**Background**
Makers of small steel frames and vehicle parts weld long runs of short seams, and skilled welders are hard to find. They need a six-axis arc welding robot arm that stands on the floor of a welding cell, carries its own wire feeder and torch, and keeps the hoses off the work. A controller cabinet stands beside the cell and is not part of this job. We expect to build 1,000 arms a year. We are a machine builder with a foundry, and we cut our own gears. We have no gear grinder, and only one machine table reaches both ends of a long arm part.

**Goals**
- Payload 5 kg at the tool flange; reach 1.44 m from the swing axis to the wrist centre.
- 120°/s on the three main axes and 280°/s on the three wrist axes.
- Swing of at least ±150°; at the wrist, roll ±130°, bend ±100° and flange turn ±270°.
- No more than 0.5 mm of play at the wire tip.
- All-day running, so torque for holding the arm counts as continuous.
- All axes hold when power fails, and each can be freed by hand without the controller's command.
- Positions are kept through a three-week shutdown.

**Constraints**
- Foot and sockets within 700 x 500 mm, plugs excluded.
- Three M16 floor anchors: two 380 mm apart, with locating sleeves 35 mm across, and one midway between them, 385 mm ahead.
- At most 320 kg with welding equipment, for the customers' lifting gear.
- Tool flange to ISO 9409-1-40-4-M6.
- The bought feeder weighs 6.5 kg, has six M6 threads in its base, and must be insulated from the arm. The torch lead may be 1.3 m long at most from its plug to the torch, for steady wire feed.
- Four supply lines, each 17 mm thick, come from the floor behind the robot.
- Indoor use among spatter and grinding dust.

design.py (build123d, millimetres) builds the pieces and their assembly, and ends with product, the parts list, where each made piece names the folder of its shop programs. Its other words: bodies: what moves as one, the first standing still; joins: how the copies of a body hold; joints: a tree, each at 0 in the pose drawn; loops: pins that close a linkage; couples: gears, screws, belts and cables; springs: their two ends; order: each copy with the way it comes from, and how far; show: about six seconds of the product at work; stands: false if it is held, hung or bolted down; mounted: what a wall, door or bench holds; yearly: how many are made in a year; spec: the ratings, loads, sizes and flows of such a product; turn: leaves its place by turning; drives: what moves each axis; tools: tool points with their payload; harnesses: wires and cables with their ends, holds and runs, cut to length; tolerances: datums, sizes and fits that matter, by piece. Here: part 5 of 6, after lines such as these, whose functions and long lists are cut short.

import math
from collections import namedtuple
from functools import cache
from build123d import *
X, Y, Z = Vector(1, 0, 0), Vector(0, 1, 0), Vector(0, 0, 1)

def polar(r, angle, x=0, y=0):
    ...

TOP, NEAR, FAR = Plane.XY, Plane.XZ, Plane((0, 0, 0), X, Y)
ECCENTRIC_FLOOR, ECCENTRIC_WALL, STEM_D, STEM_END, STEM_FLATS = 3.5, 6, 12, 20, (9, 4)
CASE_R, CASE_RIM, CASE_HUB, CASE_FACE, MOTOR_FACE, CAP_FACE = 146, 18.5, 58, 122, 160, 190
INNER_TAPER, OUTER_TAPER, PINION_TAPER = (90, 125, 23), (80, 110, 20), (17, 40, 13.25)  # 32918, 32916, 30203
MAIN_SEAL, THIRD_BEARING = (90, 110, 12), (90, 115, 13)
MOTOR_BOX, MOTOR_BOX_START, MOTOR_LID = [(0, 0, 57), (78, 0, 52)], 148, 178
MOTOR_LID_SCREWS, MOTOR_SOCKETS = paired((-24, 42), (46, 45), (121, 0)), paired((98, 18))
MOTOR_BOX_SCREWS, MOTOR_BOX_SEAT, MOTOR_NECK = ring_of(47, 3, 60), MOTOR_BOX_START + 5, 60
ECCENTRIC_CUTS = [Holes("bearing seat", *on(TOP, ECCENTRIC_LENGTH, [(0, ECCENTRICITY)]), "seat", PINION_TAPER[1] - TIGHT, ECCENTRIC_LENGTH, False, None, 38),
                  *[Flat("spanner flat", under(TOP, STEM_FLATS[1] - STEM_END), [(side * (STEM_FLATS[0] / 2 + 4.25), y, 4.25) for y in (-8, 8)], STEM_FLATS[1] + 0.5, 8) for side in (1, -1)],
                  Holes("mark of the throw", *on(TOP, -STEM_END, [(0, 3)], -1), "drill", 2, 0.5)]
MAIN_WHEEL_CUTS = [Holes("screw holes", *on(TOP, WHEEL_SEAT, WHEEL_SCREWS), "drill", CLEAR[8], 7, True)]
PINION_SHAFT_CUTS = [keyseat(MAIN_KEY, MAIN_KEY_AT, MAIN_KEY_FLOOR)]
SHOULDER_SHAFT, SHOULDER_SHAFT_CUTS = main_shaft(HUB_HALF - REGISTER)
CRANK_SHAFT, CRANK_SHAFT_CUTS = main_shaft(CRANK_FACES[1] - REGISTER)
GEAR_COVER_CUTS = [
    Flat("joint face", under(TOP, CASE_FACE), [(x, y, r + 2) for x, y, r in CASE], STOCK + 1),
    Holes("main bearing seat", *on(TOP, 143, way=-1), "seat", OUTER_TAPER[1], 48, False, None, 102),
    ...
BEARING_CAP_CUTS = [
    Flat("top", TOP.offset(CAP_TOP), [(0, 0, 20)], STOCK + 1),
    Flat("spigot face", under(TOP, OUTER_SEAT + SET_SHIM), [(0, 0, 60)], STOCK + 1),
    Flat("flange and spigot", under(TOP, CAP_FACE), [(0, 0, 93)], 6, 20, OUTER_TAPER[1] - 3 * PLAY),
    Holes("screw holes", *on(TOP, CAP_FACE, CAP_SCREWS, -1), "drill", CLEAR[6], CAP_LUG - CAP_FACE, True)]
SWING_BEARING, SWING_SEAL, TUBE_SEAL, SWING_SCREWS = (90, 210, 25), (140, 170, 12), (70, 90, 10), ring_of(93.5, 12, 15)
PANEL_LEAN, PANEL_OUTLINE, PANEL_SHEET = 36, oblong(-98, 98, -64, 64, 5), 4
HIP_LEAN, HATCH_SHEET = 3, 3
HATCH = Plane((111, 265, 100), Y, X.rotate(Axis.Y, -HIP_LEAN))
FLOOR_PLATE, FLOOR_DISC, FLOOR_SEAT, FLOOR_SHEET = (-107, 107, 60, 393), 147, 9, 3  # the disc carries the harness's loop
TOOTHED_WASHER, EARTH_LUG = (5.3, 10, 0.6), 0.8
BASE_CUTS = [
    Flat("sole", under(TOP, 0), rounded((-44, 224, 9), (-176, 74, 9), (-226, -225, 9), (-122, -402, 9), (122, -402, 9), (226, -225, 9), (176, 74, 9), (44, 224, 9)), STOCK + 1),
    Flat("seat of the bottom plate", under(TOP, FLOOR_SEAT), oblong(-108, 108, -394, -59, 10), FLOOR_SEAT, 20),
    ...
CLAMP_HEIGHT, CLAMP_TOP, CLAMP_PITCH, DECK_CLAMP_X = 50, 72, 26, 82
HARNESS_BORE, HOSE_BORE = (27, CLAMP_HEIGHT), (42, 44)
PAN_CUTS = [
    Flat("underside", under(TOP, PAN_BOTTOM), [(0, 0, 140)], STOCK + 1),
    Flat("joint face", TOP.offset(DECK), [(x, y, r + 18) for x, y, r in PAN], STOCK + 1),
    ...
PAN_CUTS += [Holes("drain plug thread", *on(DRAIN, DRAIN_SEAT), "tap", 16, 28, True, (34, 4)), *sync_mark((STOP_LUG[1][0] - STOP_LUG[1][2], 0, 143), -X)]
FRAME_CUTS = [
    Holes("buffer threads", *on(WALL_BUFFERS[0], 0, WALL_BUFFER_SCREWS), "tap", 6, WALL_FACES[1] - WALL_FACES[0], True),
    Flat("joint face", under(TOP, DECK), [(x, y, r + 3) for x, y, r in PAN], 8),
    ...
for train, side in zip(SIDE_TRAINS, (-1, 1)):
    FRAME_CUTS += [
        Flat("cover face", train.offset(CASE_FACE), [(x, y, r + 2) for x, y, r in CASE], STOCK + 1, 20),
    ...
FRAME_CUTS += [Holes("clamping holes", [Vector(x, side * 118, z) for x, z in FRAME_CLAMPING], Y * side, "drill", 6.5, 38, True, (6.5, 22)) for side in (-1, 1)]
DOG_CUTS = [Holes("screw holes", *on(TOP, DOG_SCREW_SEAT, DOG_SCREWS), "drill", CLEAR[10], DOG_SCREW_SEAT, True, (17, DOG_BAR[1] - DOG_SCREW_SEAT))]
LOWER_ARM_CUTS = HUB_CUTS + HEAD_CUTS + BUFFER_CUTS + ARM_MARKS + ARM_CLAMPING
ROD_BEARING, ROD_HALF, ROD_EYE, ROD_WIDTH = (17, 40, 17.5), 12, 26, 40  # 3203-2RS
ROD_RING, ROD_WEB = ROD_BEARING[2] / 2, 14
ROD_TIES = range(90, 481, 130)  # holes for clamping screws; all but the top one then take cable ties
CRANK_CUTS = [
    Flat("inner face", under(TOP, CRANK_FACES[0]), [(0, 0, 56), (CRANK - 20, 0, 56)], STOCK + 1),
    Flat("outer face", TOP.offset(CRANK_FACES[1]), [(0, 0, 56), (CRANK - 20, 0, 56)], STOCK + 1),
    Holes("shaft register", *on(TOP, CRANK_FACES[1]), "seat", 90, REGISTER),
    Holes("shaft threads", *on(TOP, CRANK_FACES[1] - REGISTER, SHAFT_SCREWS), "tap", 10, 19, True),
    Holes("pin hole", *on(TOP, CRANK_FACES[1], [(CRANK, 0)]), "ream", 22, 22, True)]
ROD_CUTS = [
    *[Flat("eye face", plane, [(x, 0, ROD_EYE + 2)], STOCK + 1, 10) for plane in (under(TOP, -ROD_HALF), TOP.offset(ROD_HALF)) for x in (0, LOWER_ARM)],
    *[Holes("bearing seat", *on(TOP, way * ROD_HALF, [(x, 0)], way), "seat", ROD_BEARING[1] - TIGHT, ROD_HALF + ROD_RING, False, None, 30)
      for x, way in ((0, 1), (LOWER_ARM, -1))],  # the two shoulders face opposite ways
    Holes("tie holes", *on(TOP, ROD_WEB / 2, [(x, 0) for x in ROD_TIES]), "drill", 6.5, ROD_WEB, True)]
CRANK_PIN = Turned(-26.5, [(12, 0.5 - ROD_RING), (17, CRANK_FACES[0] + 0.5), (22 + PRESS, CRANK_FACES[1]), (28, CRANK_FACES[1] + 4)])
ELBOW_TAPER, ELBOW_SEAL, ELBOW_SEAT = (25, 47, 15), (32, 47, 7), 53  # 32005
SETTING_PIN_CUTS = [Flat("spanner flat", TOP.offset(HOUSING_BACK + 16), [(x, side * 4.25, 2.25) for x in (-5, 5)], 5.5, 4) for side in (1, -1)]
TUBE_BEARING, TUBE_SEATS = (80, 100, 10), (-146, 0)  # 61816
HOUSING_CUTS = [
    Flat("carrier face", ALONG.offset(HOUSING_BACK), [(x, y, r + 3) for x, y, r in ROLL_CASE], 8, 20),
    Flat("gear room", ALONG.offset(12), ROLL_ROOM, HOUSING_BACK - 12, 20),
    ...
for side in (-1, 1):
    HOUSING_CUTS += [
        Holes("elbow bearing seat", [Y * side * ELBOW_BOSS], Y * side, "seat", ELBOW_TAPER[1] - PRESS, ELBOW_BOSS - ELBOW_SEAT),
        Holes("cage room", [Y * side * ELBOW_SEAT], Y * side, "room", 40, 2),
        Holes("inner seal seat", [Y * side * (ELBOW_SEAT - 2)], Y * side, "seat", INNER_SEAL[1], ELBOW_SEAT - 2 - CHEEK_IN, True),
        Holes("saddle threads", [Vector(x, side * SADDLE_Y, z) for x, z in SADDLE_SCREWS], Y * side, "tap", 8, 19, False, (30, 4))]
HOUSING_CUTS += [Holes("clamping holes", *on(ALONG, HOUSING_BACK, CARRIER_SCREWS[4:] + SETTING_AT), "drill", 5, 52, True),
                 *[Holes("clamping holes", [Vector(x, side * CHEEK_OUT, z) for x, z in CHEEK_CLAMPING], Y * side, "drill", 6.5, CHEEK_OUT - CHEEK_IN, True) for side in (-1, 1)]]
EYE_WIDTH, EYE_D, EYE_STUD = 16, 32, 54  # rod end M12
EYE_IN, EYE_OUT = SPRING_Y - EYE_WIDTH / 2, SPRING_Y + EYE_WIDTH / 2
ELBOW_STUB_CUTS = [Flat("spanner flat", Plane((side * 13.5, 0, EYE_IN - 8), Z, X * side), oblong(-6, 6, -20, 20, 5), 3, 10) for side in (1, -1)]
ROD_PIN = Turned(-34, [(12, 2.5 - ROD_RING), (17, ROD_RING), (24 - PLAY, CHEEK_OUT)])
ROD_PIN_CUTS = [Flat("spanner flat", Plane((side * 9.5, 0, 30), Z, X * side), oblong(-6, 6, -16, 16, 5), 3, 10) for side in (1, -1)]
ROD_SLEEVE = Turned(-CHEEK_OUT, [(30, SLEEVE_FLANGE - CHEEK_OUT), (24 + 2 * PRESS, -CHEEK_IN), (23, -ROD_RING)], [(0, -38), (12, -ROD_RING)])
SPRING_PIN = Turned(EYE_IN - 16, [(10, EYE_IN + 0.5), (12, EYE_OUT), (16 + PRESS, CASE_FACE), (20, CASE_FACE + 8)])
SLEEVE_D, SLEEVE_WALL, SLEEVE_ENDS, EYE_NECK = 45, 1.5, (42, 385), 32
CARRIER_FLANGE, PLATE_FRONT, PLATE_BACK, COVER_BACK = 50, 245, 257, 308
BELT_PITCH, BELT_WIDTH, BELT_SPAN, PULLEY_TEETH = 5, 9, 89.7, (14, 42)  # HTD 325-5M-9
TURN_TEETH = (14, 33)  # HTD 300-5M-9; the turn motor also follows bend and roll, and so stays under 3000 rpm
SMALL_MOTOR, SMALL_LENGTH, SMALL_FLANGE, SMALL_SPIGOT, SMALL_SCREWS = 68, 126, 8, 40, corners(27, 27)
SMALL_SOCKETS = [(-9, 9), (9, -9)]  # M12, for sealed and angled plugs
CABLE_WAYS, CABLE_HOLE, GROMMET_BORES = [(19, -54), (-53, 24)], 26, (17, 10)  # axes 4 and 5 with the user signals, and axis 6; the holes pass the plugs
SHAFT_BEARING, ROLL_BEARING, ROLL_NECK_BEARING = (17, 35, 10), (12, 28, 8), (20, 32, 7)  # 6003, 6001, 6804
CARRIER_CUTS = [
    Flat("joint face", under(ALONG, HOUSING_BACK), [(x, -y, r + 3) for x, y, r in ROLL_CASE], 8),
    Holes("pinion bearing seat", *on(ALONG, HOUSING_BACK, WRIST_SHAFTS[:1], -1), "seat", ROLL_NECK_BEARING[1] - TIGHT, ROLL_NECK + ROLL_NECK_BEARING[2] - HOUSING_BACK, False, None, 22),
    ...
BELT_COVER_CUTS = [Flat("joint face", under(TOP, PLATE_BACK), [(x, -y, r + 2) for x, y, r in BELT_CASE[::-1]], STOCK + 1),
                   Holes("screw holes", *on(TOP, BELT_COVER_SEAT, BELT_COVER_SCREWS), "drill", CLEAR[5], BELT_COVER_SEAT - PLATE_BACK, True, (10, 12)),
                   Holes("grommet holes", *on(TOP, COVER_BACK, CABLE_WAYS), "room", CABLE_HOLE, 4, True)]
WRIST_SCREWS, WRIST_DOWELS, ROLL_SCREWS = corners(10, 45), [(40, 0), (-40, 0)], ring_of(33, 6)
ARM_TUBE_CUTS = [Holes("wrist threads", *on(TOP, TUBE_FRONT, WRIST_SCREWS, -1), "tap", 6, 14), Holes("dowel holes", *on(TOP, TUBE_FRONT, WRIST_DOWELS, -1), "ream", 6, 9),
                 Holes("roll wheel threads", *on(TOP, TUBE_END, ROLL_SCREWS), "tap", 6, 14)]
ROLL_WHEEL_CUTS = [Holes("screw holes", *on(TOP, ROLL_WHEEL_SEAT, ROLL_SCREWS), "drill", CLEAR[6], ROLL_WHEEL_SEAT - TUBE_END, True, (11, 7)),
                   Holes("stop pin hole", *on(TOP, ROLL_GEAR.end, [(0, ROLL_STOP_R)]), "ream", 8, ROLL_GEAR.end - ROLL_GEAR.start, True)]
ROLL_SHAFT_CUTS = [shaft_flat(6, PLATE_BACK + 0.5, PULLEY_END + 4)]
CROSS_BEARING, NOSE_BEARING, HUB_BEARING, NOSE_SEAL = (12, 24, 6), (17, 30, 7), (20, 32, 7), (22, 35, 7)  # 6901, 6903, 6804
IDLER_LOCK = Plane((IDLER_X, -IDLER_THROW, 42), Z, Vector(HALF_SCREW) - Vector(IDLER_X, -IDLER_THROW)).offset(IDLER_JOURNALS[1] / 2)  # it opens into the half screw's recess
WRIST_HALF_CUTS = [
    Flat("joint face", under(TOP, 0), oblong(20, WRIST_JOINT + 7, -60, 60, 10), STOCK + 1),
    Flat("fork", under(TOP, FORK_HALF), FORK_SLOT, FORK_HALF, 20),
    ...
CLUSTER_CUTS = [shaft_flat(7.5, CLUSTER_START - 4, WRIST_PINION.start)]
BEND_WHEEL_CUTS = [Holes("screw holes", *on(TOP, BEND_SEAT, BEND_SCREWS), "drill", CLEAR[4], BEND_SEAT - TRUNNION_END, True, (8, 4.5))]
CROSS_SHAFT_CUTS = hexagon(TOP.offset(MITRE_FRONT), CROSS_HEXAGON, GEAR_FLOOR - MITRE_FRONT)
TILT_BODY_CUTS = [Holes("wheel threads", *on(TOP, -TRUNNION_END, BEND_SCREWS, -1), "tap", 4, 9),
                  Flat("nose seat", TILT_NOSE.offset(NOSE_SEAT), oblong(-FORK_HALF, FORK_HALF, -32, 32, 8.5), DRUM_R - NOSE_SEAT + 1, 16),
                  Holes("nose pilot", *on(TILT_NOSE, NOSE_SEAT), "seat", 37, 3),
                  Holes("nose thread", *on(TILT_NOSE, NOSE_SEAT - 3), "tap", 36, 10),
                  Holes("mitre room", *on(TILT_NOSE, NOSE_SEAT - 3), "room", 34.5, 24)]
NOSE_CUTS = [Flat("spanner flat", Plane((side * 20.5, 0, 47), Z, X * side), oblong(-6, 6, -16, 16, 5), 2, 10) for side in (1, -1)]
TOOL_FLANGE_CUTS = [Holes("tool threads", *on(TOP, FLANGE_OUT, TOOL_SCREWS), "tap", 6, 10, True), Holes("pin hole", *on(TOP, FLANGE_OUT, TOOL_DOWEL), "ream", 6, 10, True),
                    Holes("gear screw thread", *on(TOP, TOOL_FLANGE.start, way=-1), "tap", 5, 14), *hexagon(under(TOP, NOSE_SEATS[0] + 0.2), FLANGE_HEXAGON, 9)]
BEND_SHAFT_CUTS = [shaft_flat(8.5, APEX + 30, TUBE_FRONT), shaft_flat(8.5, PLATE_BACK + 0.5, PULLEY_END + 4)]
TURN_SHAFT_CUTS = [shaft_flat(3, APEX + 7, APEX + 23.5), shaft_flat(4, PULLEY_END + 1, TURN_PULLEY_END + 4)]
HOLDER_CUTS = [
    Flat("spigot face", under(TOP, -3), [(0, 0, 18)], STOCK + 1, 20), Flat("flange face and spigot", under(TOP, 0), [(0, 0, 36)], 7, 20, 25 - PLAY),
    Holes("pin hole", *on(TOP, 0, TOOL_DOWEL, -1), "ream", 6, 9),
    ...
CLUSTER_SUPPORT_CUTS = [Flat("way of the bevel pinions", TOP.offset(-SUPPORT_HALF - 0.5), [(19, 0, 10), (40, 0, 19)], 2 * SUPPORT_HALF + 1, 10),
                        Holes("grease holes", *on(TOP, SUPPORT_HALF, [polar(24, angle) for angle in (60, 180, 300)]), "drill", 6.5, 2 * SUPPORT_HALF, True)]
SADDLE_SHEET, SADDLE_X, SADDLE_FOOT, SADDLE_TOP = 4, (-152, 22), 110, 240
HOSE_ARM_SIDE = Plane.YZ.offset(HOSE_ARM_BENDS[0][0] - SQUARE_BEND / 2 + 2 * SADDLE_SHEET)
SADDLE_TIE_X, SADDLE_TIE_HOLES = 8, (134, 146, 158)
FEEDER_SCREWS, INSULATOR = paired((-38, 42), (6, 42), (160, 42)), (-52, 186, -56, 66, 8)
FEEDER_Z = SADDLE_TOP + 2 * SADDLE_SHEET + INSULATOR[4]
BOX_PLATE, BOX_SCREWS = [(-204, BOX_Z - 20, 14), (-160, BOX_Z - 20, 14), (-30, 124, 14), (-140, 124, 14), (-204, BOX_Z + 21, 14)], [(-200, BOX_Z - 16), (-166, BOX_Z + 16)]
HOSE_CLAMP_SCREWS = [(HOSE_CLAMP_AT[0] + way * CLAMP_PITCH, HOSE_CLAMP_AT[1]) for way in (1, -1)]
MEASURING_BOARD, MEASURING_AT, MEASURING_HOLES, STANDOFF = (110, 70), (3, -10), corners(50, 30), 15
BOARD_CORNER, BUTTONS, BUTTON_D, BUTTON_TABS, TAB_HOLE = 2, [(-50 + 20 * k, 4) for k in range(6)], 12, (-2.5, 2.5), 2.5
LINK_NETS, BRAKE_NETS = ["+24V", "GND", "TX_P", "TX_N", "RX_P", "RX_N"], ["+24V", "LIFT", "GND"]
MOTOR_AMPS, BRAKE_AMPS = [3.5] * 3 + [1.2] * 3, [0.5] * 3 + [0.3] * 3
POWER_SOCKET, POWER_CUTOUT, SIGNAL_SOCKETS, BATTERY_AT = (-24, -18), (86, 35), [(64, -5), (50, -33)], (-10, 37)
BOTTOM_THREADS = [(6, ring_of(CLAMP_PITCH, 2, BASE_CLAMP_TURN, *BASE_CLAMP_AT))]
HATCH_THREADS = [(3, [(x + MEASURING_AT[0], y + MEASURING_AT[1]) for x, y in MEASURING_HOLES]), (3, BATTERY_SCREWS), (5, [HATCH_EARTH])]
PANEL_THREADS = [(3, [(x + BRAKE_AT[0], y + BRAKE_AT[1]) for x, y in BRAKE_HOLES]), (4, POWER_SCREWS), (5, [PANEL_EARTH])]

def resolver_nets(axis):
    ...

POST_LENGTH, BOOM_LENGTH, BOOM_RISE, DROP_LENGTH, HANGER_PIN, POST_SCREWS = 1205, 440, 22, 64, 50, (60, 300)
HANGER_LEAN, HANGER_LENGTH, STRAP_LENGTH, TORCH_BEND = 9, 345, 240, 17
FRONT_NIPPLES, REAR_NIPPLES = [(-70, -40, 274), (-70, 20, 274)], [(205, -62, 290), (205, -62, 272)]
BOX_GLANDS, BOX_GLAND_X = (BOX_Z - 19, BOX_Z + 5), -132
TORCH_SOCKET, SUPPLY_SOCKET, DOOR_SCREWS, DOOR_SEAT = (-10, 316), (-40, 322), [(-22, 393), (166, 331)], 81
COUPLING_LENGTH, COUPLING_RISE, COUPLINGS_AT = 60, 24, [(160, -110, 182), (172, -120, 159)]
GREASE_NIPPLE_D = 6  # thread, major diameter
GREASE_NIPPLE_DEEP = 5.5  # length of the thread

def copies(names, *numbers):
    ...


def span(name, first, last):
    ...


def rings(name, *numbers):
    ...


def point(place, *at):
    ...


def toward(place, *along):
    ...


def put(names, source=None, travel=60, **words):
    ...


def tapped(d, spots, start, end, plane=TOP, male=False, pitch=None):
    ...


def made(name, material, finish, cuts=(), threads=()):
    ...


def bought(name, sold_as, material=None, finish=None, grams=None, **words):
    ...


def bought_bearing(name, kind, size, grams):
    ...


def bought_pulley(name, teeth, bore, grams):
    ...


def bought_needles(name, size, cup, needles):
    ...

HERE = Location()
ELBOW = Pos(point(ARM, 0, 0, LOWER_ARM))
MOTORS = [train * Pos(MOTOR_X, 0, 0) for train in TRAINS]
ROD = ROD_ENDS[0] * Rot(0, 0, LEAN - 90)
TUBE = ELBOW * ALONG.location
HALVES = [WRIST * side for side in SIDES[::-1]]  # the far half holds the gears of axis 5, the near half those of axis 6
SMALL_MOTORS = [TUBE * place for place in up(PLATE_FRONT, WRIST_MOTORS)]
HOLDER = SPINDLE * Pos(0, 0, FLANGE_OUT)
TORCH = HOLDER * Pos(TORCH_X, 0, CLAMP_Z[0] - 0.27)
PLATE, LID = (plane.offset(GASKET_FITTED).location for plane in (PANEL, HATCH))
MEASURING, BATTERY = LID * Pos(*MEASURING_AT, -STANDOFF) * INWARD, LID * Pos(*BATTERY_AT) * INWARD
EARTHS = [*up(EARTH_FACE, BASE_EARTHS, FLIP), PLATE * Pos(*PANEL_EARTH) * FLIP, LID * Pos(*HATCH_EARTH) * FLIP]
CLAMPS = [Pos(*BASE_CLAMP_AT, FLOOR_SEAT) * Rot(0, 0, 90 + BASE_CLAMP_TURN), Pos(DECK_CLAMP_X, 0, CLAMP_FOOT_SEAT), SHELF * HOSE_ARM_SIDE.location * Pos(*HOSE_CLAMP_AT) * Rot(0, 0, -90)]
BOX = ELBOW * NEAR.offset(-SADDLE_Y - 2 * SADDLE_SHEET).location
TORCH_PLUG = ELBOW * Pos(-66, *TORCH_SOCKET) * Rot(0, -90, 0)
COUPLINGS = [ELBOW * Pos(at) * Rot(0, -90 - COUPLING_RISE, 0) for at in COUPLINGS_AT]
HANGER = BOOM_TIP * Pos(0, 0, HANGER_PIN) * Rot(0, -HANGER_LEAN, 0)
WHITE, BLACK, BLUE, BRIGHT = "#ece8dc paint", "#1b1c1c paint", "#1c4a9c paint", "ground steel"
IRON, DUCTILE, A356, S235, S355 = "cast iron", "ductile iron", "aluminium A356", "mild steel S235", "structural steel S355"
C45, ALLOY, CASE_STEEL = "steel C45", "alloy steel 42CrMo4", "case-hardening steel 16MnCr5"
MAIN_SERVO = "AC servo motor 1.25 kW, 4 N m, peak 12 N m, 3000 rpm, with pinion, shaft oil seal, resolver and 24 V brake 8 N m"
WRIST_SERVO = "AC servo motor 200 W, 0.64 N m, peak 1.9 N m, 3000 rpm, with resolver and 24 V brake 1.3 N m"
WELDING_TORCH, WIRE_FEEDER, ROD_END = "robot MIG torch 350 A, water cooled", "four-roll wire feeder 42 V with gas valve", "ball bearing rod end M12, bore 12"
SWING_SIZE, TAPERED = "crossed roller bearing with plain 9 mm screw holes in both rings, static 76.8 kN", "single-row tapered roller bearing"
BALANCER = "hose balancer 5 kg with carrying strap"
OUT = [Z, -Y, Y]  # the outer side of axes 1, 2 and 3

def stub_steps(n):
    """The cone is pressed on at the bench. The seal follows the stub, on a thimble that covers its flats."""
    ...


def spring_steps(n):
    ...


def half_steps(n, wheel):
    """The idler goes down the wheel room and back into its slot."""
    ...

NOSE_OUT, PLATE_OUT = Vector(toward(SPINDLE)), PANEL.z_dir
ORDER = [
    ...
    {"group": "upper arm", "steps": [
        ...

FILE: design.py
        {"group": "wrist", "steps": [
            *half_steps(1, "Bend bevel wheel-1"), put("Cluster pin-1", -Y, 100), put("Cluster support-1", -Y),
            {"group": "tilt body", "steps": [
                put("Tilt body-1"), put(rings("Hub bearing"), -Y),
                {"group": "cross shaft", "steps": [put("Cross shaft-1"), put("Cross mitre gear-1", -Y)]},
                put("@cross shaft", Y, 90), put("Tilt seal-1", Y), put("Tilt seal-2", -Y),  # a forked shim behind each seal presses it home as its half closes
                put("Bend wheel-1", Y), put(span("Bend wheel screw", 1, 4), Y), put(rings("Cross bearing", 3), Y), put("Cross shim-1", Y), put("Turn wheel-1", -Y),
                {"group": "nose", "steps": [put("Nose-1"), put(rings("Shaft bearing", 3), NOSE_OUT), put("Nose seal-1", NOSE_OUT), put("Tool flange-1", NOSE_OUT, 80),
                                            put("Spindle spacer-1", -NOSE_OUT), put("Spindle shim-1", -NOSE_OUT), put(rings("Nose bearing"), -NOSE_OUT), put("Flange mitre gear-1", -NOSE_OUT), put("Gear screw-1", -NOSE_OUT)]},
                put("@nose", NOSE_OUT)]},
            put("@tilt body", -Y, 100), {"group": "near half", "steps": half_steps(2, "Turn bevel wheel-1")}, put("@near half", -Y),
            put(copies("Half screw, Wrist plug, Grease screw", 1), Y), put(copies("Half screw, Wrist plug, Grease screw", 2), -Y),
            *[step for n, half in enumerate(HALVES, 1) for step in (put(f"Idler lock screw-{n}", toward(half * IDLER_LOCK.location)), put(f"Idler plug-{n}", toward(half)))]]},
        put("@wrist", -X), *[{"put": [f"Wrist screw-{k}"], "path": [[-84.5, 0, 0], [0, 0, 3 * z]]} for k, (_, z) in enumerate(WRIST_SCREWS, 1)]]},
    put("@upper arm", Z, 150),
    *stub_steps(1), *stub_steps(2),
    put("Rod sleeve-1", -Y, 100), put("Rod pin-1", Y, 170), *spring_steps(1), *spring_steps(2),
    *[put(names, OUT[n], 30) for n in (1, 2) for names in (f"Lifting ear-{n}", span("Ear screw with thread lock", 2 * n - 1, 2 * n))],
    {"group": "feeder", "steps": [put("Wire feeder-1"), put("Feeder door-1", -Y), put(span("Door screw", 1, 2), -Y), put("Insulating plate-1", -Z), put("Hose arm-1", -Z), put("Feeder saddle-1", -Z),
                                  *[put(span(name, 1, 6), -Z) for name in ("Insulating bush", "Feeder washer", "Feeder screw with thread lock")],
                                  put("Hose clamp-1", -Y), put(span("Clamp screw", 5, 6), -Y, 90), put(span("Clamp nut", 3, 4), Y), put("Torch plug-1", -X)]},
    put("@feeder", Z, 150), {"group": "box", "steps": [put("Box plate-1"), put("Junction box-1", Y), put(span("Box screw", 1, 2), -Y)]}, put("@box", Y),
    put(span("Saddle screw with thread lock", 1, 2), -Y), put(span("Saddle screw with thread lock", 3, 4), Y),
    # the harness is drawn in here, with its plugs on; its clamps, grommets and covers close after it
    *[{"put": names, "path": [[0, 0, lift], [50, 0, 0], [0, 0, 260], [0, 300, 0]]} for names, lift in ((["Cable clamp-2"], 30), (span("Clamp screw", 3, 4), 90))],
    put(copies("Plate grommet, Small plate grommet"), X), put("Belt cover-1", X), put(span("Belt cover screw", 1, 4), X, 70), put(copies("Grommet, Small grommet"), X),
    put(span("Earth washer", 1, 3), -Z), put(span("Earth screw", 1, 3), -Z),
    {"group": "connector plate", "steps": [put("Connector plate-1"), put(["Power socket-1", *copies("Signal socket", 1, 2), *span("Brake button", 1, 6)], PLATE_OUT), put(span("Socket screw", 1, 4), PLATE_OUT),
                                           put([*copies("Socket nut", 1, 2), *span("Button nut", 1, 6), "Earth washer-4"], -PLATE_OUT), put("Earth screw-4", -PLATE_OUT), put("Earth nut-1", PLATE_OUT),
                                           put(span("Standoff", 5, 6), -PLATE_OUT), put("Brake release board-1", -PLATE_OUT), put(span("Board screw", 5, 6), -PLATE_OUT)]},
    put("Connector gasket-1", PLATE_OUT), put("@connector plate", PLATE_OUT), put(span("Plate screw", 7, 10), PLATE_OUT),
    {"group": "bottom", "steps": [put("Bottom plate-1"), put("Cable clamp-1", Z), put(span("Clamp screw", 1, 2), Z, 90), put(span("Clamp nut", 1, 2), -Z)]},
    put("@bottom", -Z, 110), put(span("Plate screw", 1, 6), -Z),
    {"group": "hatch", "steps": [put("Service hatch-1"), *[put(names, -HATCH.z_dir) for names in (
        span("Standoff", 1, 4), "Measurement board-1", span("Board screw", 1, 4), "Battery-1", span("Battery screw", 1, 2), "Earth washer-5", "Earth screw-5")], put("Earth nut-2", HATCH.z_dir)]},
    put("Hatch gasket-1", HATCH.z_dir), put("@hatch", HATCH.z_dir), put(span("Hatch screw", 1, 5), HATCH.z_dir),
    put(span("Hose coupling", 1, 2), -Y), put("Arm dowel-4", NOSE_OUT), put("Torch holder-1", NOSE_OUT), put(span("Holder screw", 1, 4), NOSE_OUT),
    put("Torch body-1", -NOSE_OUT), put("Torch clamp screw-1", toward(HOLDER, 0, -1, 0)), put(copies("Torch neck, Contact tip, Gas nozzle"), NOSE_OUT),
    {"group": "post foot", "steps": [put("Outrigger-1"), put("Post socket-1", Z)]}, put("@post foot", Y + X, 200), put(span("Outrigger screw", 1, 3), Z, 40),
    {"group": "post", "steps": [put("Post-1"), put("Boom-1", Z), put("Boom tip-1", X)]}, put("@post", Z, 350), put("Post screw-1", Y),
    {"group": "set screw", "steps": [put("Post screw-2"), put("Post nut-1", -Y)]}, put("@set screw", Y),
    put(copies("Hose hanger, Hose strap"), -Z), put("Hanger screw-1", -Y), put("Hanger nut-1", Y)]

# ================================================================ wiring
def way_through(place, *points):
    return [point(place, *at) for at in points]


def hold(place, at, along, **held_by):
    return {**held_by, "at": point(place, *at), "along": toward(place, *along)}


def end(copy, by, place, at, out, **words):
    return {"on": copy, "by": by, "at": point(place, *at), "out": toward(place, *out), **words}


def earth_lug(n, out):
    return end(f"Earth screw-{n}", "ring M5", EARTHS[n - 1], (0, 0, TOOTHED_WASHER[2]), out, row=toward(EARTHS[n - 1]))


def earth_lead(name, base, cover, length, *way):
    """Long enough for the cover to be held off."""
    return {"name": name, "after": "Earth screw-3", "ends": {"base": base, "cover": cover}, "runs": [["base", length, *way, "cover"]], "wires": [["PE", "base.1", "cover.1", "2.5 mm2 flex green-yellow"]]}


def contacts(centre, depth, count, columns, pitch):
    """The contacts behind a socket of the connector plate."""
    rows = math.ceil(count / columns)
    return {str(k + 1): point(PLATE, centre[0] + (k // rows - (columns - 1) / 2) * pitch, centre[1] + (k % rows - (rows - 1) / 2) * pitch, -depth) for k in range(count)}


def motor_nets(axis):
    """Net, colour and amps of each core."""
    phase, brake = MOTOR_AMPS[axis - 1], BRAKE_AMPS[axis - 1]
    return [(f"U{axis}", "brown", phase), (f"V{axis}", "black", phase), (f"W{axis}", "grey", phase), ("PE", "green-yellow", 0), (f"BRAKE{axis}", "red", brake), ("GND", "blue", brake)]


def motor_cable(axis):
    """Its screen is clamped all round in the motor's metal plug, and crimped in with PE where the jacket ends."""
    area, d = MOTOR_CABLES[axis - 1]
    return {"kind": f"6x{area} screened robot cable 600 V", "d": d, "from": "jackets", "to": f"m{axis}",
            "cores": [[net, str(6 * axis - 6 + pin), str(pin), colour, amps] for pin, (net, colour, amps) in enumerate(motor_nets(axis), 1)]}


def motor_tails(axis):
    sources = [*[f"power.{4 * axis - 3 + k}" for k in range(4)], f"brakes.{axis}", f"brakes.{axis + 6}"]
    return [[net, source, f"jackets.{6 * axis - 6 + pin}", f"{MOTOR_CABLES[axis - 1][0]} mm2 flex 600 V {colour}", amps]
            for pin, (source, (net, colour, amps)) in enumerate(zip(sources, motor_nets(axis)), 1)]


def resolver_cable(axis):
    """Three pairs; the seventh core is the screen's drain wire, which the board earths through its standoffs."""
    return {"kind": "7x0.14 screened twisted pair robot cable", "d": 5, "from": "axes 1-3" if axis < 4 else "axes 4-6", "to": f"r{axis}",
            "cores": [[net, str(7 * ((axis - 1) % 3) + pin), str(pin), colour, 0.05] for pin, (net, colour) in enumerate(zip(resolver_nets(axis), CORE_COLOURS + ["black"]), 1)]}


def user_cable(k):
    return {"kind": "6x0.25 robot cable", "d": 5.6, "from": "user", "to": f"box {k}",
            "cores": [[f"USER{6 * k + pin}", str(6 * k + pin), str(pin), colour, 0.5] for pin, colour in enumerate(CORE_COLOURS, 1)]}


def sleeved(*via):
    return {"via": list(via), "cover": "sleeve"}


CONTACTS = 12 - PANEL_SHEET  # behind the connector plate
CORE_COLOURS = ["white", "brown", "green", "yellow", "grey", "pink"]
MOTOR_CABLES = [(0.5, 7.2)] * 3 + [(0.34, 6.5)] * 3
PLUG_EXITS = [(-0.5, -0.87, 0), (-0.87, -0.5, 0), (0.4, 0.92, 0)]
# Between its two clamps the harness makes one loose turn on the bottom plate and rises through axis 1. The cables lie free beside one another, and are
# clamped with the axis in the middle of its travel: 170 degrees each way on a metre, where the thickest bears 279
SWING_LOOP = [[*polar(r, angle), z] for r, angle, z in ((118, 155, 42), (112, 200, 26), (110, 245, 24), (110, 290, 24), (110, 335, 24), (106, 15, 26), (78, 52, 40), (30, 80, 82), (8, 170, 150), (12, 180, 205))]
ROBOT_HARNESS = {
    "name": "Robot", "after": "Saddle screw with thread lock-4",
    "ends": {
        "power": end("Power socket-1", "ferrule", PLATE, (*POWER_SOCKET, -CONTACTS), (0, 0, -1), pins=contacts(POWER_SOCKET, CONTACTS, 28, 7, 8)),
        "user": end("Signal socket-2", "ferrule", PLATE, (*SIGNAL_SOCKETS[1], -CONTACTS), (0, 0, -1), pins=contacts(SIGNAL_SOCKETS[1], CONTACTS, 12, 4, 3.5)),
        "earth": earth_lug(1, (0, 1, 0)),
        "jackets": {"by": "strip", **hold(HERE, (-2, 240, 70), (-0.1, -1, -0.2))},
        **{name: {"board": "Measurement board-1", "ref": f"J{k}", "keyed": "labelled, and cut to reach its own socket"} for k, name in enumerate(("axes 1-3", "axes 4-6"), 3)},
        **{name: {"board": "Brake release board-1", "ref": f"J{k}"} for k, name in enumerate(("release", "brakes"), 1)},
        **{f"{kind}{n}": end(f"Connection box-{n}", plug, MOTORS[n - 1], (*at, MOTOR_FACE + MOTOR_BOX_START - 14), (0, 0, -1))
           for n in (1, 2, 3) for kind, plug, at in zip("mr", ("M17 7", "M12 8"), MOTOR_SOCKETS)},
        **{f"{kind}{n + 3}": end(f"Wrist motor-{n}", plug, SMALL_MOTORS[n - 1], (*at, -SMALL_LENGTH - 3), (0, 0, -1), exit=toward(TUBE, *PLUG_EXITS[n - 1]), keyed="labelled with the axis")
           for n in (1, 2, 3) for kind, plug, at in zip("mr", ("M12 power 6", "M12 8"), SMALL_SOCKETS)},
        **{f"box {k}": end("Junction box-1", "M12 8", BOX, (BOX_GLAND_X, z, -21), (1, 0, 0), keyed="labelled") for k, z in enumerate(BOX_GLANDS)}},
    "holds": {
        "panel": hold(HERE, (0, 272, 78), (0, -1, -0.2)), "boards": hold(HERE, (-18, 172, 60), (-0.5, -1, 0)),
        "base": hold(CLAMPS[0], (0, 0, CLAMP_HEIGHT), (-1, 0, 0), by="Cable clamp-1", after="@bottom"),
        "deck": hold(CLAMPS[1], (0, 0, CLAMP_HEIGHT), (1, 0, 0), by="Cable clamp-2", after="Cable clamp-2"),
        "fork 1": hold(HERE, (250, -76, 262), (1, 0.1, 0)), "fork 2": hold(HERE, (100, -160, 250), (-0.5, -1, -0.15)), "fork 3": hold(HERE, (100, 160, 256), (-0.5, 1, -0.2)),
        **{f"rod {k}": hold(ROD, (x, ROD_WIDTH / 2 + 11, 0), (1, 0, 0), tie="Parallel rod-1") for k, x in enumerate(ROD_TIES[:-1], 1)},
        **{f"{side} {wall}": hold(TUBE, (*way, z), (0, 0, -1), by=piece, after=piece) for side, way, size in zip(("far", "near"), CABLE_WAYS, ("", "small "))
           for wall, z, piece in (("cover", COVER_BACK + 2, f"{size}grommet-1".capitalize()), ("plate", PLATE_BACK - 6, f"{size}plate grommet-1".capitalize()))},
        "box fork": hold(ELBOW, (0, 113, 50), (-1, 0, 0))},
    "runs": [
        ["power", 100, "panel"], ["release", 100, "panel"], ["brakes", 75, "panel"], ["earth", 115, "panel"], ["panel", 34, "jackets"], ["jackets", 72, "boards"],
        ["user", 230, [-40, 290, 50], [-15, 225, 45], "boards"], ["axes 1-3", 160, "boards"], ["axes 4-6", 150, "boards"], {"via": ["boards", 61, "base"], "cover": "ties"},
        ["base", 1020, *SWING_LOOP, [22, 0, 260], "deck"],
        sleeved("deck", 200, [140, -30, 275], [190, -72, 270], "fork 1"),
        *[sleeved("deck", 210, [135, 45 * side, 275], [125, 110 * side, 270], f"fork {n}") for n, side in ((2, -1), (3, 1))],
        *[[f"fork {plug[1]}", length, plug] for plug, length in dict(m1=155, r1=125, m2=88, r2=115, m3=103, r3=100).items()],
        sleeved("deck", 600, [135, 25, 305], [130, 130, 330], [115, 175, 400], [100, 110, 450], [85, 20, 490], "rod 1"),
        *[sleeved(f"rod {k}", ROD_TIES.step + 1, f"rod {k + 1}") for k in (1, 2)],
        sleeved("rod 3", 570, *way_through(ELBOW, (206, 8, -150), (245, 8, -80), (340, 17, -75), (415, 19, -15), (385, 19, 55)), "far cover"),
        sleeved("rod 3", 650, *way_through(ELBOW, (206, -10, -140), (250, -12, -55), (340, -30, -45), (420, -45, 20), (405, -53, 120)), "near cover"),
        ["far cover", 59, "far plate"], ["near cover", 59, "near plate"],
        *[[f"{side} plate", length, point(TUBE, *at), plug] for side, plug, length, at in (
            ("far", "m4", 225, (36, -14, 135)), ("far", "r4", 225, (42, -22, 125)), ("far", "m5", 210, (12, -60, 130)), ("far", "r5", 210, (30, -74, 130)),
            ("near", "m6", 215, (-62, 40, 130)), ("near", "r6", 210, (-48, 20, 130)))],
        sleeved("far plate", 320, *way_through(TUBE, (14, -76, 130), (40, -78, 66), (100, -70, 48)), "box fork"), ["box fork", 100, "box 0"], ["box fork", 100, "box 1"]],
    "wires": [*[wire for axis in range(1, 7) for wire in motor_tails(axis)], ["PE", "power.28", "earth.1", "2.5 mm2 green-yellow"],
              *[[net, f"power.{24 + pin}", f"release.{pin}", f"AWG20 {colour}", sum(BRAKE_AMPS)] for pin, (net, colour) in enumerate(zip(BRAKE_NETS, ("red", "orange", "blue")), 1)]],
    "cables": [*[cable(axis) for cable in (motor_cable, resolver_cable) for axis in range(1, 7)], user_cable(0), user_cable(1)]}
LINK_HARNESS = {
    "name": "Serial link", "after": "Brake release board-1",
    "ends": {"signal": end("Signal socket-1", "solder", PLATE, (*SIGNAL_SOCKETS[0], -CONTACTS), (0, 0, -1), pins=contacts(SIGNAL_SOCKETS[0], CONTACTS, 6, 3, 4)),
             "board": {"board": "Measurement board-1", "ref": "J1"}},
    "runs": [{"via": ["signal", 230, "board"], "cover": "twisted"}],
    "wires": [[net, f"signal.{pin}", f"board.{pin}", f"AWG24 {colour}", 0.1] for pin, (net, colour) in enumerate(zip(LINK_NETS, CORE_COLOURS), 1)]}
BATTERY_LEAD = {
    "name": "Battery lead", "after": "Battery-1",
    "ends": {"cell": end("Battery-1", "lead", BATTERY, (0, 0, 18), (0, 0, 1)), "board": {"board": "Measurement board-1", "ref": "J2"}},
    "runs": [["cell", 90, "board"]], "wires": [["BAT", "cell.1", "board.1", "AWG24 red", 0.1], ["GND", "cell.2", "board.2", "AWG24 black", 0.1]]}
EARTH_LEADS = [earth_lead("Plate earth", earth_lug(2, (0, 1, 0)), earth_lug(4, (-0.55, 0.83, 0)), 190, [-50, 305, 28], [-62, 305, 58]),
               earth_lead("Hatch earth", earth_lug(3, (0, 1, 0)), earth_lug(5, (0, -1, 0)), 210, [45, 305, 30], [60, 305, 75])]
STRAP = HANGER * Pos(0, 0, HANGER_LENGTH + STRAP_LENGTH)
# The supply hose is fixed to the floor behind the base, and goes on to the power source; its slack is dragged round with the swing, in a wear-resistant sleeve
WELDING_SUPPLY = {
    "name": "Welding supply",
    "ends": {"feeder": end("Wire feeder-1", "lead", ELBOW, (225, *SUPPLY_SOCKET), (1, 0, 0)), "source": {"by": "open", "at": [100, 560, 0], "out": [0, 0, 1]}},
    "holds": {"arm": hold(CLAMPS[2], (0, 0, HOSE_BORE[1]), (1, 0, 0), by="Hose clamp-1"), "strap": hold(STRAP, (0, 0, 0), (-1, 0, 0), by="Hose strap-1")},
    "runs": [{"via": ["feeder", 315, *way_through(ELBOW, (330, -62, 326), (425, -102, 300)), "arm"], "cover": "ties"},
             {"via": ["arm", 1450, [385, -116, 1130], [345, -120, 950], [315, -118, 780], [383, -40, 630], [498, 60, 740], [619, 130, 883], [746, 180, 952], "strap"], "cover": "ties"},
             {"via": ["strap", 2200, [1020, 190, 955], [1035, 145, 830], [970, 80, 660], [855, -25, 430], [735, -130, 200], [600, -100, 80], [440, 160, 120], [240, 460, 220], "source"], "cover": "sleeve"}],
    "cables": [{"kind": f"black flexible {kind}", "d": 17, "from": "source", "to": "feeder"}
               for kind in ("welding cable", "control cable", "conduit for the welding wire", "conduit for gas, air and water")]}
# The torch's own hose package: current, wire, gas, air and water in one sleeve.
TORCH_LEAD = {
    "name": "Torch lead",
    "ends": {"plug": end("Torch plug-1", "lead", TORCH_PLUG, (0, 0, 280), (0, 0, 1)), "torch": end("Torch body-1", "lead", TORCH, (0, 0, -200), (0, 0, -1))},
    "holds": {"tie": hold(HOLDER, (96, 31, 14), (1, -0.1, -0.25), tie="Torch holder-1")},
    "runs": [sleeved("plug", 840, *way_through(ELBOW, (-420, 30, 290), (-500, 110, 180), (-620, 120, 60), (-740, 60, 45)), "tie"), sleeved("tie", 260, *way_through(ELBOW, (-890, 24, 85), (-945, 6, 100)), "torch")],
    "cables": [{"kind": f"black flexible {kind}", "d": d, "from": "plug", "to": "torch"} for kind, d in (
        ("water-cooled robot welding cable", 11), ("robot conduit for the welding wire", 10), *[(f"robot hose for {medium}", 10) for medium in ("gas", "air", "water")])]}


def hose(name, colour, first, last, *way, tie=None):
    """A hose between two fittings, led through points of the upper arm; the first two may lead to a tie (copy, place, way)."""
    def lead_in(fitting):
        return [Vector(fitting["at"]), Vector(fitting["at"]) + Vector(fitting["out"]) * 28]

    def run(start, points, stop):
        return {"via": [start, round(sum((b - a).length for a, b in zip(points, points[1:]))), *map(list, points[1:-1]), stop], "cover": f"{colour} sleeve"}

    points, holds = [*lead_in(first), *map(Vector, way_through(ELBOW, *way)), *lead_in(last)[::-1]], {"tie": hold(ELBOW, *tie[1:], tie=tie[0])} if tie else {}
    knot = [Vector(h["at"]) for h in holds.values()]
    return {"name": name, "ends": {"first": first, "last": last}, "holds": holds, "cables": [{"kind": "PU hose 6x4", "d": 6, "from": "first", "to": "last"}],
            "runs": [run("first", points[:4] + knot, "tie"), run("tie", knot + points[4:], "last")] if tie else [run("first", points, "last")]}


def nipple(at):
    return end("Wire feeder-1", "fitting", ELBOW, at, (math.copysign(1, at[0]), 0, 0))


def port(x, angle):
    side = -Y.rotate(Axis.X, angle)
    return end("Torch plug-1", "fitting", ELBOW, Vector(x, *TORCH_SOCKET) + side * 21, side)


def coupled(n, way):
    return end(f"Hose coupling-{n}", "fitting", COUPLINGS[n - 1], (0, 0, COUPLING_LENGTH * (way > 0)), (0, 0, way))


def coil(x, y, radius):
    """A turn of spare hose that hangs from the torch plug."""
    return [(x + u, y - 8 * min(k, 3), 290 - radius + v) for k in range(1, 7) for u, v in [polar(radius, 90 + 45 * k)]]


SERVICE_HOSES = [
    hose("Blow air", "blue", nipple(FRONT_NIPPLES[0]), port(-170, 80), (-165, -48, 292), (-210, -42, 308), *coil(-252, -56, 58), tie=("Torch plug-1", (-244, -34, 303), (-1, -0.15, -0.1))),
    hose("Gas", "white", nipple(FRONT_NIPPLES[1]), port(-150, 90), (-140, -12, 278), (-180, -32, 296), *coil(-235, -36, 50), tie=("Torch plug-1", (-214, -34, 303), (-1, -0.1, -0.2))),
    hose("Water return", "red", nipple(REAR_NIPPLES[0]), coupled(1, -1), (258, -80, 286), (255, -104, 240)),
    hose("Water feed", "blue", nipple(REAR_NIPPLES[1]), coupled(2, -1), (262, -84, 262), (255, -118, 210)),
    hose("Torch water return", "black", coupled(1, 1), port(-125, 15), (60, -103, 144), (40, -95, 147), (-70, -98, 190), (-120, -98, 240), (-125, -85, 295),
         tie=("Feeder saddle-1", (SADDLE_TIE_X, -91.5, SADDLE_TIE_HOLES[2] - 6), (-1, 0, 0.1))),
    hose("Torch water feed", "black", coupled(2, 1), port(-150, 15), (68, -112, 123), (40, -97, 133), (-85, -100, 165), (-145, -104, 230), (-150, -88, 295),
         tie=("Feeder saddle-1", (SADDLE_TIE_X, -91.5, SADDLE_TIE_HOLES[0] + 6), (-1, 0, 0.1)))]
HARNESSES = [ROBOT_HARNESS, LINK_HARNESS, BATTERY_LEAD, *EARTH_LEADS, WELDING_SUPPLY, TORCH_LEAD, *SERVICE_HOSES]

product = {
    "name": "Six-axis arc welding robot arm",
    "yearly": 1000,
    "pieces": {
        **made("Base", IRON, WHITE, BASE_CUTS),
        **made("Bottom plate", S235, "zinc steel", threads=[t for d, spots in BOTTOM_THREADS for t in tapped(d, spots, FLOOR_SHEET, 0)]),
        **made("Connector gasket", "foam", "black rubber"),
        **made("Connector plate", S235, WHITE, threads=[t for d, spots in PANEL_THREADS for t in tapped(d, spots, PANEL_SHEET, 0)]),
        **made("Hatch gasket", "foam", "black rubber"),
        **made("Service hatch", S235, WHITE, threads=[t for d, spots in HATCH_THREADS for t in tapped(d, spots, HATCH_SHEET, 0)]),
        **bought("Hatch screw", "ISO4762 M5x12"),
        **bought("Plate screw", "ISO4762 M5x12"),
        **made("Measurement board", "FR4", "green plastic"),
        **made("Brake release board", "FR4", "green plastic"),

        **bought("Brake button", "panel push button 12 mm, momentary, flush, IP65, 2 A 36 V", "stainless steel", "steel", 6, threads=tapped(BUTTON_D, [(0, 0)], 0, -12, male=True, pitch=0.75)),
        **bought("Button nut", "panel nut M12 x 0.75", "brass", "nickel", 1.5, threads=tapped(BUTTON_D, [(0, 0)], 0, 3, pitch=0.75)),
        **bought("Standoff", "hexagon standoff M3 x 15, male and female", "brass", "brass", 3, threads=tapped(3, [(0, 0)], 0, -3, male=True) + tapped(3, [(0, 0)], STANDOFF, 3)),
        **bought("Board screw", "ISO4762 M3x6"),
        **bought("Battery", "primary lithium backup battery 3.6 V with fuse, lead and two lugs", "plastic", "blue plastic", 25),
        **bought("Battery screw", "ISO4762 M3x5"),
        **bought("Power socket", "heavy-duty bulkhead connector 16 B, 40 poles, 10 A", "aluminium", "grey paint", 240),
        **bought("Socket screw", "ISO4762 M4x8"),
        **bought("Signal socket", "M23 panel connector, 12 poles, 24 V supply and signals", "brass", "nickel", 60, threads=tapped(20, [(0, 0)], 0, -12, male=True, pitch=1.5)),
        **bought("Socket nut", "panel nut M20 x 1.5", "brass", "nickel", 6, threads=tapped(20, [(0, 0)], 0, 3, pitch=1.5)),
        **bought("Earth washer", "toothed lock washer DIN 6797 A 5.3", "spring steel", "zinc steel", 0.2),
        **bought("Earth screw", "ISO4762 M5x10", finish="zinc steel"),
        **bought("Earth nut", "ISO4035 M5"),
        **made("Cable tube", S355, "blackened steel"),
        **made("Swing seal track", C45, BRIGHT),
        **bought("Stop pin", "ISO2338 16x50"),
        **made("Gear pan", IRON, WHITE, PAN_CUTS),
        **bought("Swing seal", "rotary shaft seal 140 x 170 x 12, nbr", "rubber", "black rubber", 160),
        **bought_bearing("Swing bearing", SWING_SIZE, SWING_BEARING, 4900),
        **bought("Swing bearing screw", "ISO4762 M8x25"),
        **made("Wheel shim", S235, "steel"),
        **bought("Column screw", "ISO4762 M8x50"),
        **bought("Drain plug", "oil drain plug M16 with seal", "PA6", "black plastic", 10, threads=tapped(16, [(0, 0)], 0, -11, male=True)),
        **made("Frame", IRON, WHITE, FRAME_CUTS),
        **bought("Tube seal", "rotary shaft seal 70 x 90 x 10, nbr", "rubber", "black rubber", 55),
        **bought("Deck screw", "ISO4762 M8x25"),
        **bought("Case dowel", "ISO2338 8x20"),
        **made("Main wheel", ALLOY, BRIGHT, MAIN_WHEEL_CUTS),
        **bought("Wheel screw", "ISO4762 M8x20"),
        **made("Pinion shaft", CASE_STEEL, BRIGHT, PINION_SHAFT_CUTS),
        **made("First wheel", ALLOY, BRIGHT),
        **bought("Pinion key", "parallel key DIN 6885 A 6 x 6 x 20", "steel", "steel", 5),
        **made("Eccentric cup", C45, "blackened steel", ECCENTRIC_CUTS, threads=tapped(STEM_D, [(0, 0)], -STEM_END, -6, male=True)),
        **bought("Stem O-ring", "ORING 14x1.5"),
        **bought("Stem nut", "ISO4035 M12"),
        **bought("Pinion cap", "sealing end cap 40 x 7, nbr", "rubber", WHITE, 10),
        **bought("Grease seal", "rotary shaft seal 37 x 47 x 4, nbr", "rubber", "black rubber", 4),
        **bought_bearing("Pinion bearing", TAPERED, PINION_TAPER, 75),
        **bought("Pinion shim", "setting shim 28 x 40 x 0.5", "steel", "steel", 2),
        **made("Shoulder shaft", ALLOY, BRIGHT, SHOULDER_SHAFT_CUTS),
        **made("Crank shaft", ALLOY, BRIGHT, CRANK_SHAFT_CUTS),
        **bought("Shaft screw", "ISO4762 M10x40"),
        **bought("Friction shim", "diamond-coated friction shim 88 x 0.2, six holes", "steel", "nickel", 8),
        **bought("Shaft cap", "sealing end cap 68 x 8, nbr", "rubber", "black rubber", 28),
        **bought_bearing("Inner main bearing", TAPERED, INNER_TAPER, 830),
        **bought_bearing("Outer main bearing", TAPERED, OUTER_TAPER, 550),
        **bought("Main shim", "setting shim 102 x 110 x 0.5", "steel", "steel", 5),
        **bought("Main seal", "rotary shaft seal 90 x 110 x 12, nbr", "rubber", "black rubber", 83),
        **made("Gear cover", IRON, WHITE, GEAR_COVER_CUTS),
        **bought("Cover screw", "ISO4762 M8x30", finish="zinc steel"),
        **bought("Oil plug", "screw plug M16 with collar and seal", "steel", WHITE, 28, threads=tapped(16, [(0, 0)], 0, -10, male=True)),
        **made("Bearing cap", A356, WHITE, BEARING_CAP_CUTS),
        **bought("Cap screw", "ISO4762 M6x16", finish="zinc steel"),
        **bought("Main motor", MAIN_SERVO, "aluminium and steel", WHITE, 3550, threads=tapped(4, MOTOR_BOX_SCREWS, MOTOR_FACE + MOTOR_BOX_START, MOTOR_FACE + MOTOR_BOX_START - 10)),
        **bought("Connection box", MAIN_SERVO, "aluminium", WHITE, 450, threads=tapped(4, MOTOR_LID_SCREWS, MOTOR_FACE + MOTOR_LID, MOTOR_FACE + MOTOR_LID - 12)),
        **bought("Connection box screw", "ISO4762 M4x12"),
        **bought("Motor lid", MAIN_SERVO, "aluminium", WHITE, 300),
        **bought("Main motor rotor", MAIN_SERVO, "steel", BRIGHT, 1700),
        **bought("Main brake", MAIN_SERVO, "steel", "blackened steel", 800),
        **bought("Main resolver", MAIN_SERVO, "steel", "copper", 200),
        **bought("Motor O-ring", "ORING 76x2"),
        **bought("Motor screw", "ISO4762 M8x20", finish="zinc steel"),
        **bought("Lid screw", "ISO4762 M4x12", finish="zinc steel"),
        **bought("Cable clamp", "split block cable clamp, bore 27", "PP", "black plastic", 60),
        **bought("Hose clamp", "split block cable clamp, bore 42", "PP", "black plastic", 55),
        **bought("Clamp screw", "ISO4762 M6x80"),
        **bought("Clamp nut", "ISO4035 M6"),
        **made("Lower arm", A356, WHITE, LOWER_ARM_CUTS),
        **bought_bearing("Third bearing", "sealed ball bearing 61818", THIRD_BEARING, 280),
        **bought("Arm buffer", "buffer pad 60 x 52 x 15, polyurethane 90 Shore A on a steel plate", "polyurethane", "black rubber", 110),
        **bought("Buffer screw", "ISO4762 M6x16"),
        **made("Stop dog", S355, "blackened steel", DOG_CUTS),
        **bought("Dog screw", "ISO4762 M10x40"),
        **bought("Wall buffer", "buffer pad 60 x 110 x 15, polyurethane on a steel plate", "polyurethane", "black rubber", 235),
        **bought("Wall buffer screw", "ISO4762 M6x12"),
        **made("Crank", DUCTILE, WHITE, CRANK_CUTS),
        **made("Crank pin", ALLOY, "blackened steel", threads=tapped(12, [(0, 0)], CRANK_PIN.start, -11, male=True)),
        **bought("Crank washer", "ISO7089 M12"),
        **made("Crank spacer", C45, "blackened steel"),
        **bought("Crank nut", "ISO7040 M12"),
        **made("Parallel rod", DUCTILE, WHITE, ROD_CUTS),
        **bought_bearing("Rod bearing", "sealed double-row ball bearing 3203", ROD_BEARING, 96),
        **made("Rod pin", ALLOY, "blackened steel", ROD_PIN_CUTS, threads=tapped(12, [(0, 0)], ROD_PIN.start, -9, male=True)),
        **made("Rod sleeve", C45, WHITE, threads=tapped(12, [(0, 0)], -ROD_RING, ROD_SLEEVE.inside[0][1])),
        **made("Elbow stub", ALLOY, "blackened steel", ELBOW_STUB_CUTS, threads=tapped(16, [(0, 0)], 8, 27, male=True) + tapped(12, [(0, 0)], EYE_IN, EYE_IN - 22)),
        **bought_bearing("Elbow bearing", TAPERED, ELBOW_TAPER, 115),
        **bought("Elbow shim", "setting shim 25 x 35 x 0.5", "steel", "steel", 2),
        **bought("Elbow seal", "rotary shaft seal 32 x 47 x 7, nbr", "rubber", "black rubber", 14),
        **bought("Inner elbow seal", "rotary shaft seal 25 x 35 x 4, nbr", "rubber", "black rubber", 3),
        **bought("Grease nipple", "grease nipple M6, DIN 71412 A, straight", "zinc steel", "zinc steel", 3.1, threads=tapped(GREASE_NIPPLE_D, [(0, 0)], -GREASE_NIPPLE_DEEP, 0, male=True)),
        **made("Spring sleeve", S235, "#c9c8c4 paint"),
        **made("Spring head", S235, "#c9c8c4 paint", threads=tapped(12, [(0, 0)], EYE_NECK, 56)),
        **made("Spring gland", S235, "#c9c8c4 paint"),
        **bought("Gland bush", "wrapped plain bush 18 x 20 x 15", "bronze", "bronze", 7),
        **made("Balancing spring", "spring steel", "blackened steel"),
        **made("Spring rod", C45, BRIGHT, threads=tapped(12, [(0, 0)], EYE_NECK, 58) + tapped(12, [(0, 0)], 374, 362, male=True)),
        **made("Spring piston", "brass C360", "brass", threads=tapped(12, [(0, 0)], 358, 374)),
        **bought("Rod end", ROD_END, "steel", "zinc steel", 70, threads=tapped(12, [(0, 0)], EYE_STUD, EYE_NECK - 9, Plane.YZ, True)),
        **bought("Rod end race", ROD_END, "bearing steel", BRIGHT, 26),
        **made("Spring pin", ALLOY, "zinc steel", threads=tapped(10, [(0, 0)], SPRING_PIN.start, EYE_IN - 2, male=True)),
        **bought("Jam nut", "ISO4035 M12"),
        **bought("Eye screw", "ISO4762 M12x35", finish="zinc steel"),
        **bought("Eye washer", "ISO7089 M10"),
        **bought("Eye nut", "ISO7040 M10"),
        **made("Lifting ear", S235, WHITE),
        **bought("Ear screw with thread lock", "ISO4762 M8x16", finish="zinc steel"),
        **made("Elbow housing", A356, WHITE, HOUSING_CUTS),
        **made("Arm tube", A356, WHITE, ARM_TUBE_CUTS),
        **made("Roll seal track", C45, BRIGHT),
        **bought_bearing("Tube bearing", "thin section ball bearing 61816", TUBE_BEARING, 150),
        **bought("Tube shim", "setting shim 80 x 87 x 0.5", "steel", "steel", 4),
        **made("Roll wheel", ALLOY, BRIGHT, ROLL_WHEEL_CUTS),
        **bought("Roll wheel screw", "ISO4762 M6x20"),
        **made("Motor carrier", A356, WHITE, CARRIER_CUTS),
        **bought("Carrier screw", "ISO4762 M6x20"),
        **bought("Access plug", "push-in plug for a hole of 11", "LDPE", "black plastic", 0.4),
        **bought("Arm dowel", "ISO2338 6x16"),
        **made("Setting pin", C45, "blackened steel", SETTING_PIN_CUTS),
        **bought("Roll stop pin", "grooved pin ISO 8740 8 x 16", "steel", "steel", 6),
        **made("Roll shaft", ALLOY, BRIGHT, ROLL_SHAFT_CUTS),
        **bought_bearing("Roll bearing", "sealed ball bearing 6001", ROLL_BEARING, 22),
        **bought_bearing("Roll neck bearing", "sealed ball bearing 6804", ROLL_NECK_BEARING, 18),
        **bought("Keeper washer", "wide washer 4.3 x 16 x 1", "steel", "zinc steel", 1),
        **bought("Keeper screw", "ISO4762 M4x10"),
        **made("Bearing plate", "aluminium 6061-T6", "aluminium"),
        **made("Bend shaft", S355, "blackened steel", BEND_SHAFT_CUTS),
        **made("Turn shaft", C45, BRIGHT, TURN_SHAFT_CUTS),
        **bought_bearing("Shaft bearing", "sealed ball bearing 6003", SHAFT_BEARING, 39),
        **bought("Shaft bush", "sintered bronze bush 8 x 12 x 10", "bronze", "bronze", 4),
        **bought("Steady bush", "self-lubricating polymer plain bush 10 x 11 x 25", "plastic", "grey plastic", 0.6),
        **bought("Wrist motor", WRIST_SERVO, "aluminium and steel", WHITE, 900, threads=tapped(5, SMALL_SCREWS, 0, -10)),
        **bought("Wrist motor rotor", WRIST_SERVO, "steel", BRIGHT, 350),
        **bought("Wrist brake", WRIST_SERVO, "steel", "blackened steel", 300),
        **bought("Wrist resolver", WRIST_SERVO, "steel", "copper", 90),
        **bought("Wrist motor screw", "ISO4762 M5x20"),
        **bought_pulley("Motor pulley", PULLEY_TEETH[0], 8, 20),
        **bought_pulley("Roll pulley", PULLEY_TEETH[1], 12, 120),
        **bought_pulley("Bend pulley", PULLEY_TEETH[1], 17, 120),
        **bought_pulley("Turn pulley", TURN_TEETH[1], 8, 80),
        **bought("Pulley screw", "ISO4762 M4x12"),
        **bought("Toothed belt", "timing belt HTD 5M, 9 wide, endless, 325 long", "rubber", "black rubber", 11, flexible=True),
        **bought("Turn belt", "timing belt HTD 5M, 9 wide, endless, 300 long", "rubber", "black rubber", 10, flexible=True),
        **made("Belt cover", A356, WHITE, BELT_COVER_CUTS),
        **bought("Belt cover screw", "ISO4762 M5x50", finish="zinc steel"),
        **bought("Grommet", "split strain relief grommet 17 x 26", "rubber", "black rubber", 7),
        **bought("Small grommet", "split strain relief grommet 10 x 26", "rubber", "black rubber", 9),
        **bought("Plate grommet", "split cable bush 17 x 26", "rubber", "black rubber", 7),
        **bought("Small plate grommet", "split cable bush 10 x 26", "rubber", "black rubber", 9),
        **made("Wrist half", A356, WHITE, WRIST_HALF_CUTS),
        **bought("Half screw", "ISO4762 M5x40"),
        **bought("Wrist screw", "ISO4762 M6x30"),
        **bought("Grease screw", "ISO4026 M6x8"),
        **bought("Wrist plug", "sealing end cap 35 x 4, nbr", "rubber", "black rubber", 6),
        **made("Idler", CASE_STEEL, BRIGHT),
        **made("Idler pin", "bearing steel 100Cr6", BRIGHT),
        **bought("Idler lock screw", "ISO4026 M4x10"),
        **bought("Idler plug", "flush push-in plug for a hole of 10", "LDPE", "#ece8dc plastic", 0.2),
        **made("Cluster", CASE_STEEL, BRIGHT, CLUSTER_CUTS),
        **bought("Cluster pin", "hardened and ground pin 6 h6 x 88", "bearing steel", BRIGHT, 19),
        **made("Cluster support", "brass C360", "brass", CLUSTER_SUPPORT_CUTS),
        **bought("Wrist shim", "shim ring 6 x 14 x 1", "brass", "brass", 1),
        **bought_needles("Idler bearing", "HK1210, 12 x 16 x 10", 2.53, 2.07),
        **bought_needles("Cluster bearing", "HK0609, 6 x 10 x 9", 1.38, 1.12),
        **bought("Bend bevel wheel", "hardened and lapped bevel gear, module 1, 60 teeth", "steel", BRIGHT, 110),
        **bought("Turn bevel wheel", "hardened and lapped bevel gear, module 1, 45 teeth", "steel", BRIGHT, 70),
        **bought("Bend bevel pinion", "hardened and lapped bevel gear, module 1, 24 teeth", "steel", BRIGHT, 28),
        **bought("Turn bevel pinion", "hardened and lapped bevel gear, module 1, 15 teeth", "steel", BRIGHT, 6),
        **made("Tilt body", C45, WHITE, TILT_BODY_CUTS),
        **bought("Tilt seal", "rotary shaft seal 70 x 78 x 5, nbr", "rubber", "black rubber", 8),
        **made("Bend wheel", ALLOY, BRIGHT, BEND_WHEEL_CUTS),
        **bought("Bend wheel screw", "ISO4762 M4x12"),
        **made("Cross shaft", ALLOY, BRIGHT, CROSS_SHAFT_CUTS),
        **made("Turn wheel", ALLOY, BRIGHT),
        **bought_bearing("Hub bearing", "sealed ball bearing 6804", HUB_BEARING, 18),
        **bought_bearing("Cross bearing", "ball bearing 6901", CROSS_BEARING, 10),
        **bought("Cross shim", "shim ring 12 x 17 x 1", "steel", "steel", 1),
        **bought("Cross mitre gear", "hardened and lapped bevel gear, module 1.5, 20 teeth", "steel", BRIGHT, 32),
        **bought("Flange mitre gear", "hardened and lapped bevel gear, module 1.5, 20 teeth", "steel", BRIGHT, 40),
        **bought("Gear screw", "ISO10642 M5x12"),
        **made("Nose", C45, WHITE, NOSE_CUTS, threads=tapped(36, [(0, 0)], 22, 27.5, male=True)),
        **bought_bearing("Nose bearing", "ball bearing 6903", NOSE_BEARING, 18),
        **made("Spindle spacer", C45, "steel"),
        **bought("Spindle shim", "setting shim 17 x 21 x 0.5", "steel", "steel", 0.5),
        **bought("Nose seal", "rotary shaft seal 22 x 35 x 7, nbr", "rubber", "black rubber", 9),
        **made("Tool flange", ALLOY, BRIGHT, TOOL_FLANGE_CUTS),
        **made("Torch holder", A356, "aluminium", HOLDER_CUTS),
        **bought("Holder screw", "ISO4762 M6x25"),
        **bought("Torch clamp screw", "ISO4762 M6x20"),
        **bought("Torch body", WELDING_TORCH, "plastic and brass", "black plastic", 600),
        **bought("Torch neck", WELDING_TORCH, "brass", "nickel", 180),
        **bought("Contact tip", WELDING_TORCH, "copper", "copper", 40),
        **bought("Gas nozzle", WELDING_TORCH, "copper", "nickel", 90),
        **made("Feeder saddle", S235, BLACK),
        **bought("Saddle screw with thread lock", "ISO4762 M8x20", finish="zinc steel"),
        **made("Hose arm", S235, "#333536 paint", threads=tapped(6, HOSE_CLAMP_SCREWS, 0, -SADDLE_SHEET, HOSE_ARM_SIDE)),
        **made("Insulating plate", "acetal (POM)", "black plastic"),
        **bought("Wire feeder", WIRE_FEEDER, "plastic and steel", "#232425 plastic", 6200, threads=tapped(6, FEEDER_SCREWS, FEEDER_Z, FEEDER_Z + 16) + tapped(4, DOOR_SCREWS, 79, 69, NEAR) + tapped(36, [TORCH_SOCKET], -66, -54, Plane.YZ)),
        **bought("Feeder door", WIRE_FEEDER, "plastic", "#efebdc plastic", 250),
        **bought("Door screw", "ISO4762 M4x10", finish="zinc steel"),
        **bought("Insulating bush", "flanged insulating bush for M6, glass-filled", "PA6-GF30", "black plastic", 1),
        **bought("Feeder washer", "ISO7089 M6"),
        **bought("Feeder screw with thread lock", "ISO4762 M6x30"),
        **bought("Torch plug", "Euro central torch plug with strain relief", "plastic and brass", "black plastic", 300, threads=tapped(36, [(0, 0)], -10, 0, male=True)),
        **bought("Hose coupling", "quick coupling NW 5 for cooling water, socket and nipple", "brass", "brass", 48),
        **made("Box plate", S235, WHITE),
        **bought("Junction box", "junction box 66 x 68 x 42 for the user signals", "aluminium", "#9a9a98 paint", 220, threads=tapped(5, BOX_SCREWS, 0, -10)),
        **bought("Box screw", "ISO4762 M5x12"),
        **made("Outrigger", S235, BLUE),
        **bought("Outrigger screw", "ISO4762 M10x30"),
        **made("Post socket", S235, BLUE, threads=tapped(8, [(0, z) for z in POST_SCREWS], -25, -19.5, NEAR)),
        **bought("Post screw", "ISO4762 M8x16"),
        **bought("Post nut", "ISO4035 M8"),
        **made("Post", S235, BLUE),
        **made("Boom", S235, BLUE),
        **made("Boom tip", S235, BLUE),
        **bought("Hanger screw", "ISO4762 M6x50"),
        **bought("Hanger nut", "ISO7040 M6"),
        **bought("Hose hanger", BALANCER, "steel", "#4a4a48 paint", 350),
        **bought("Hose strap", BALANCER, "PVC", "black rubber", 90),
    },
    "bodies": {
        "base": [*copies("Base, Bottom plate, Connector plate, Measurement board, Brake release board, Battery"),
            *copies("Power socket, Cable tube, Stop pin, Swing bearing inner ring"), *copies("Wheel shim, Main wheel, Cable clamp"),
            *copies("Connector gasket, Hatch gasket, Service hatch, Swing seal track"), *span("Hatch screw", 1, 5), *span("Brake button", 1, 6), *span("Button nut", 1, 6),
            *span("Plate screw", 1, 10), *span("Standoff", 1, 6), *span("Board screw", 1, 6), *span("Earth washer, Earth screw", 1, 5), *span("Earth nut", 1, 2),
            *copies("Battery screw, Signal socket, Socket nut, Clamp screw, Clamp nut", 1, 2), *span("Socket screw", 1, 4), *span("Column screw", 1, 12)],
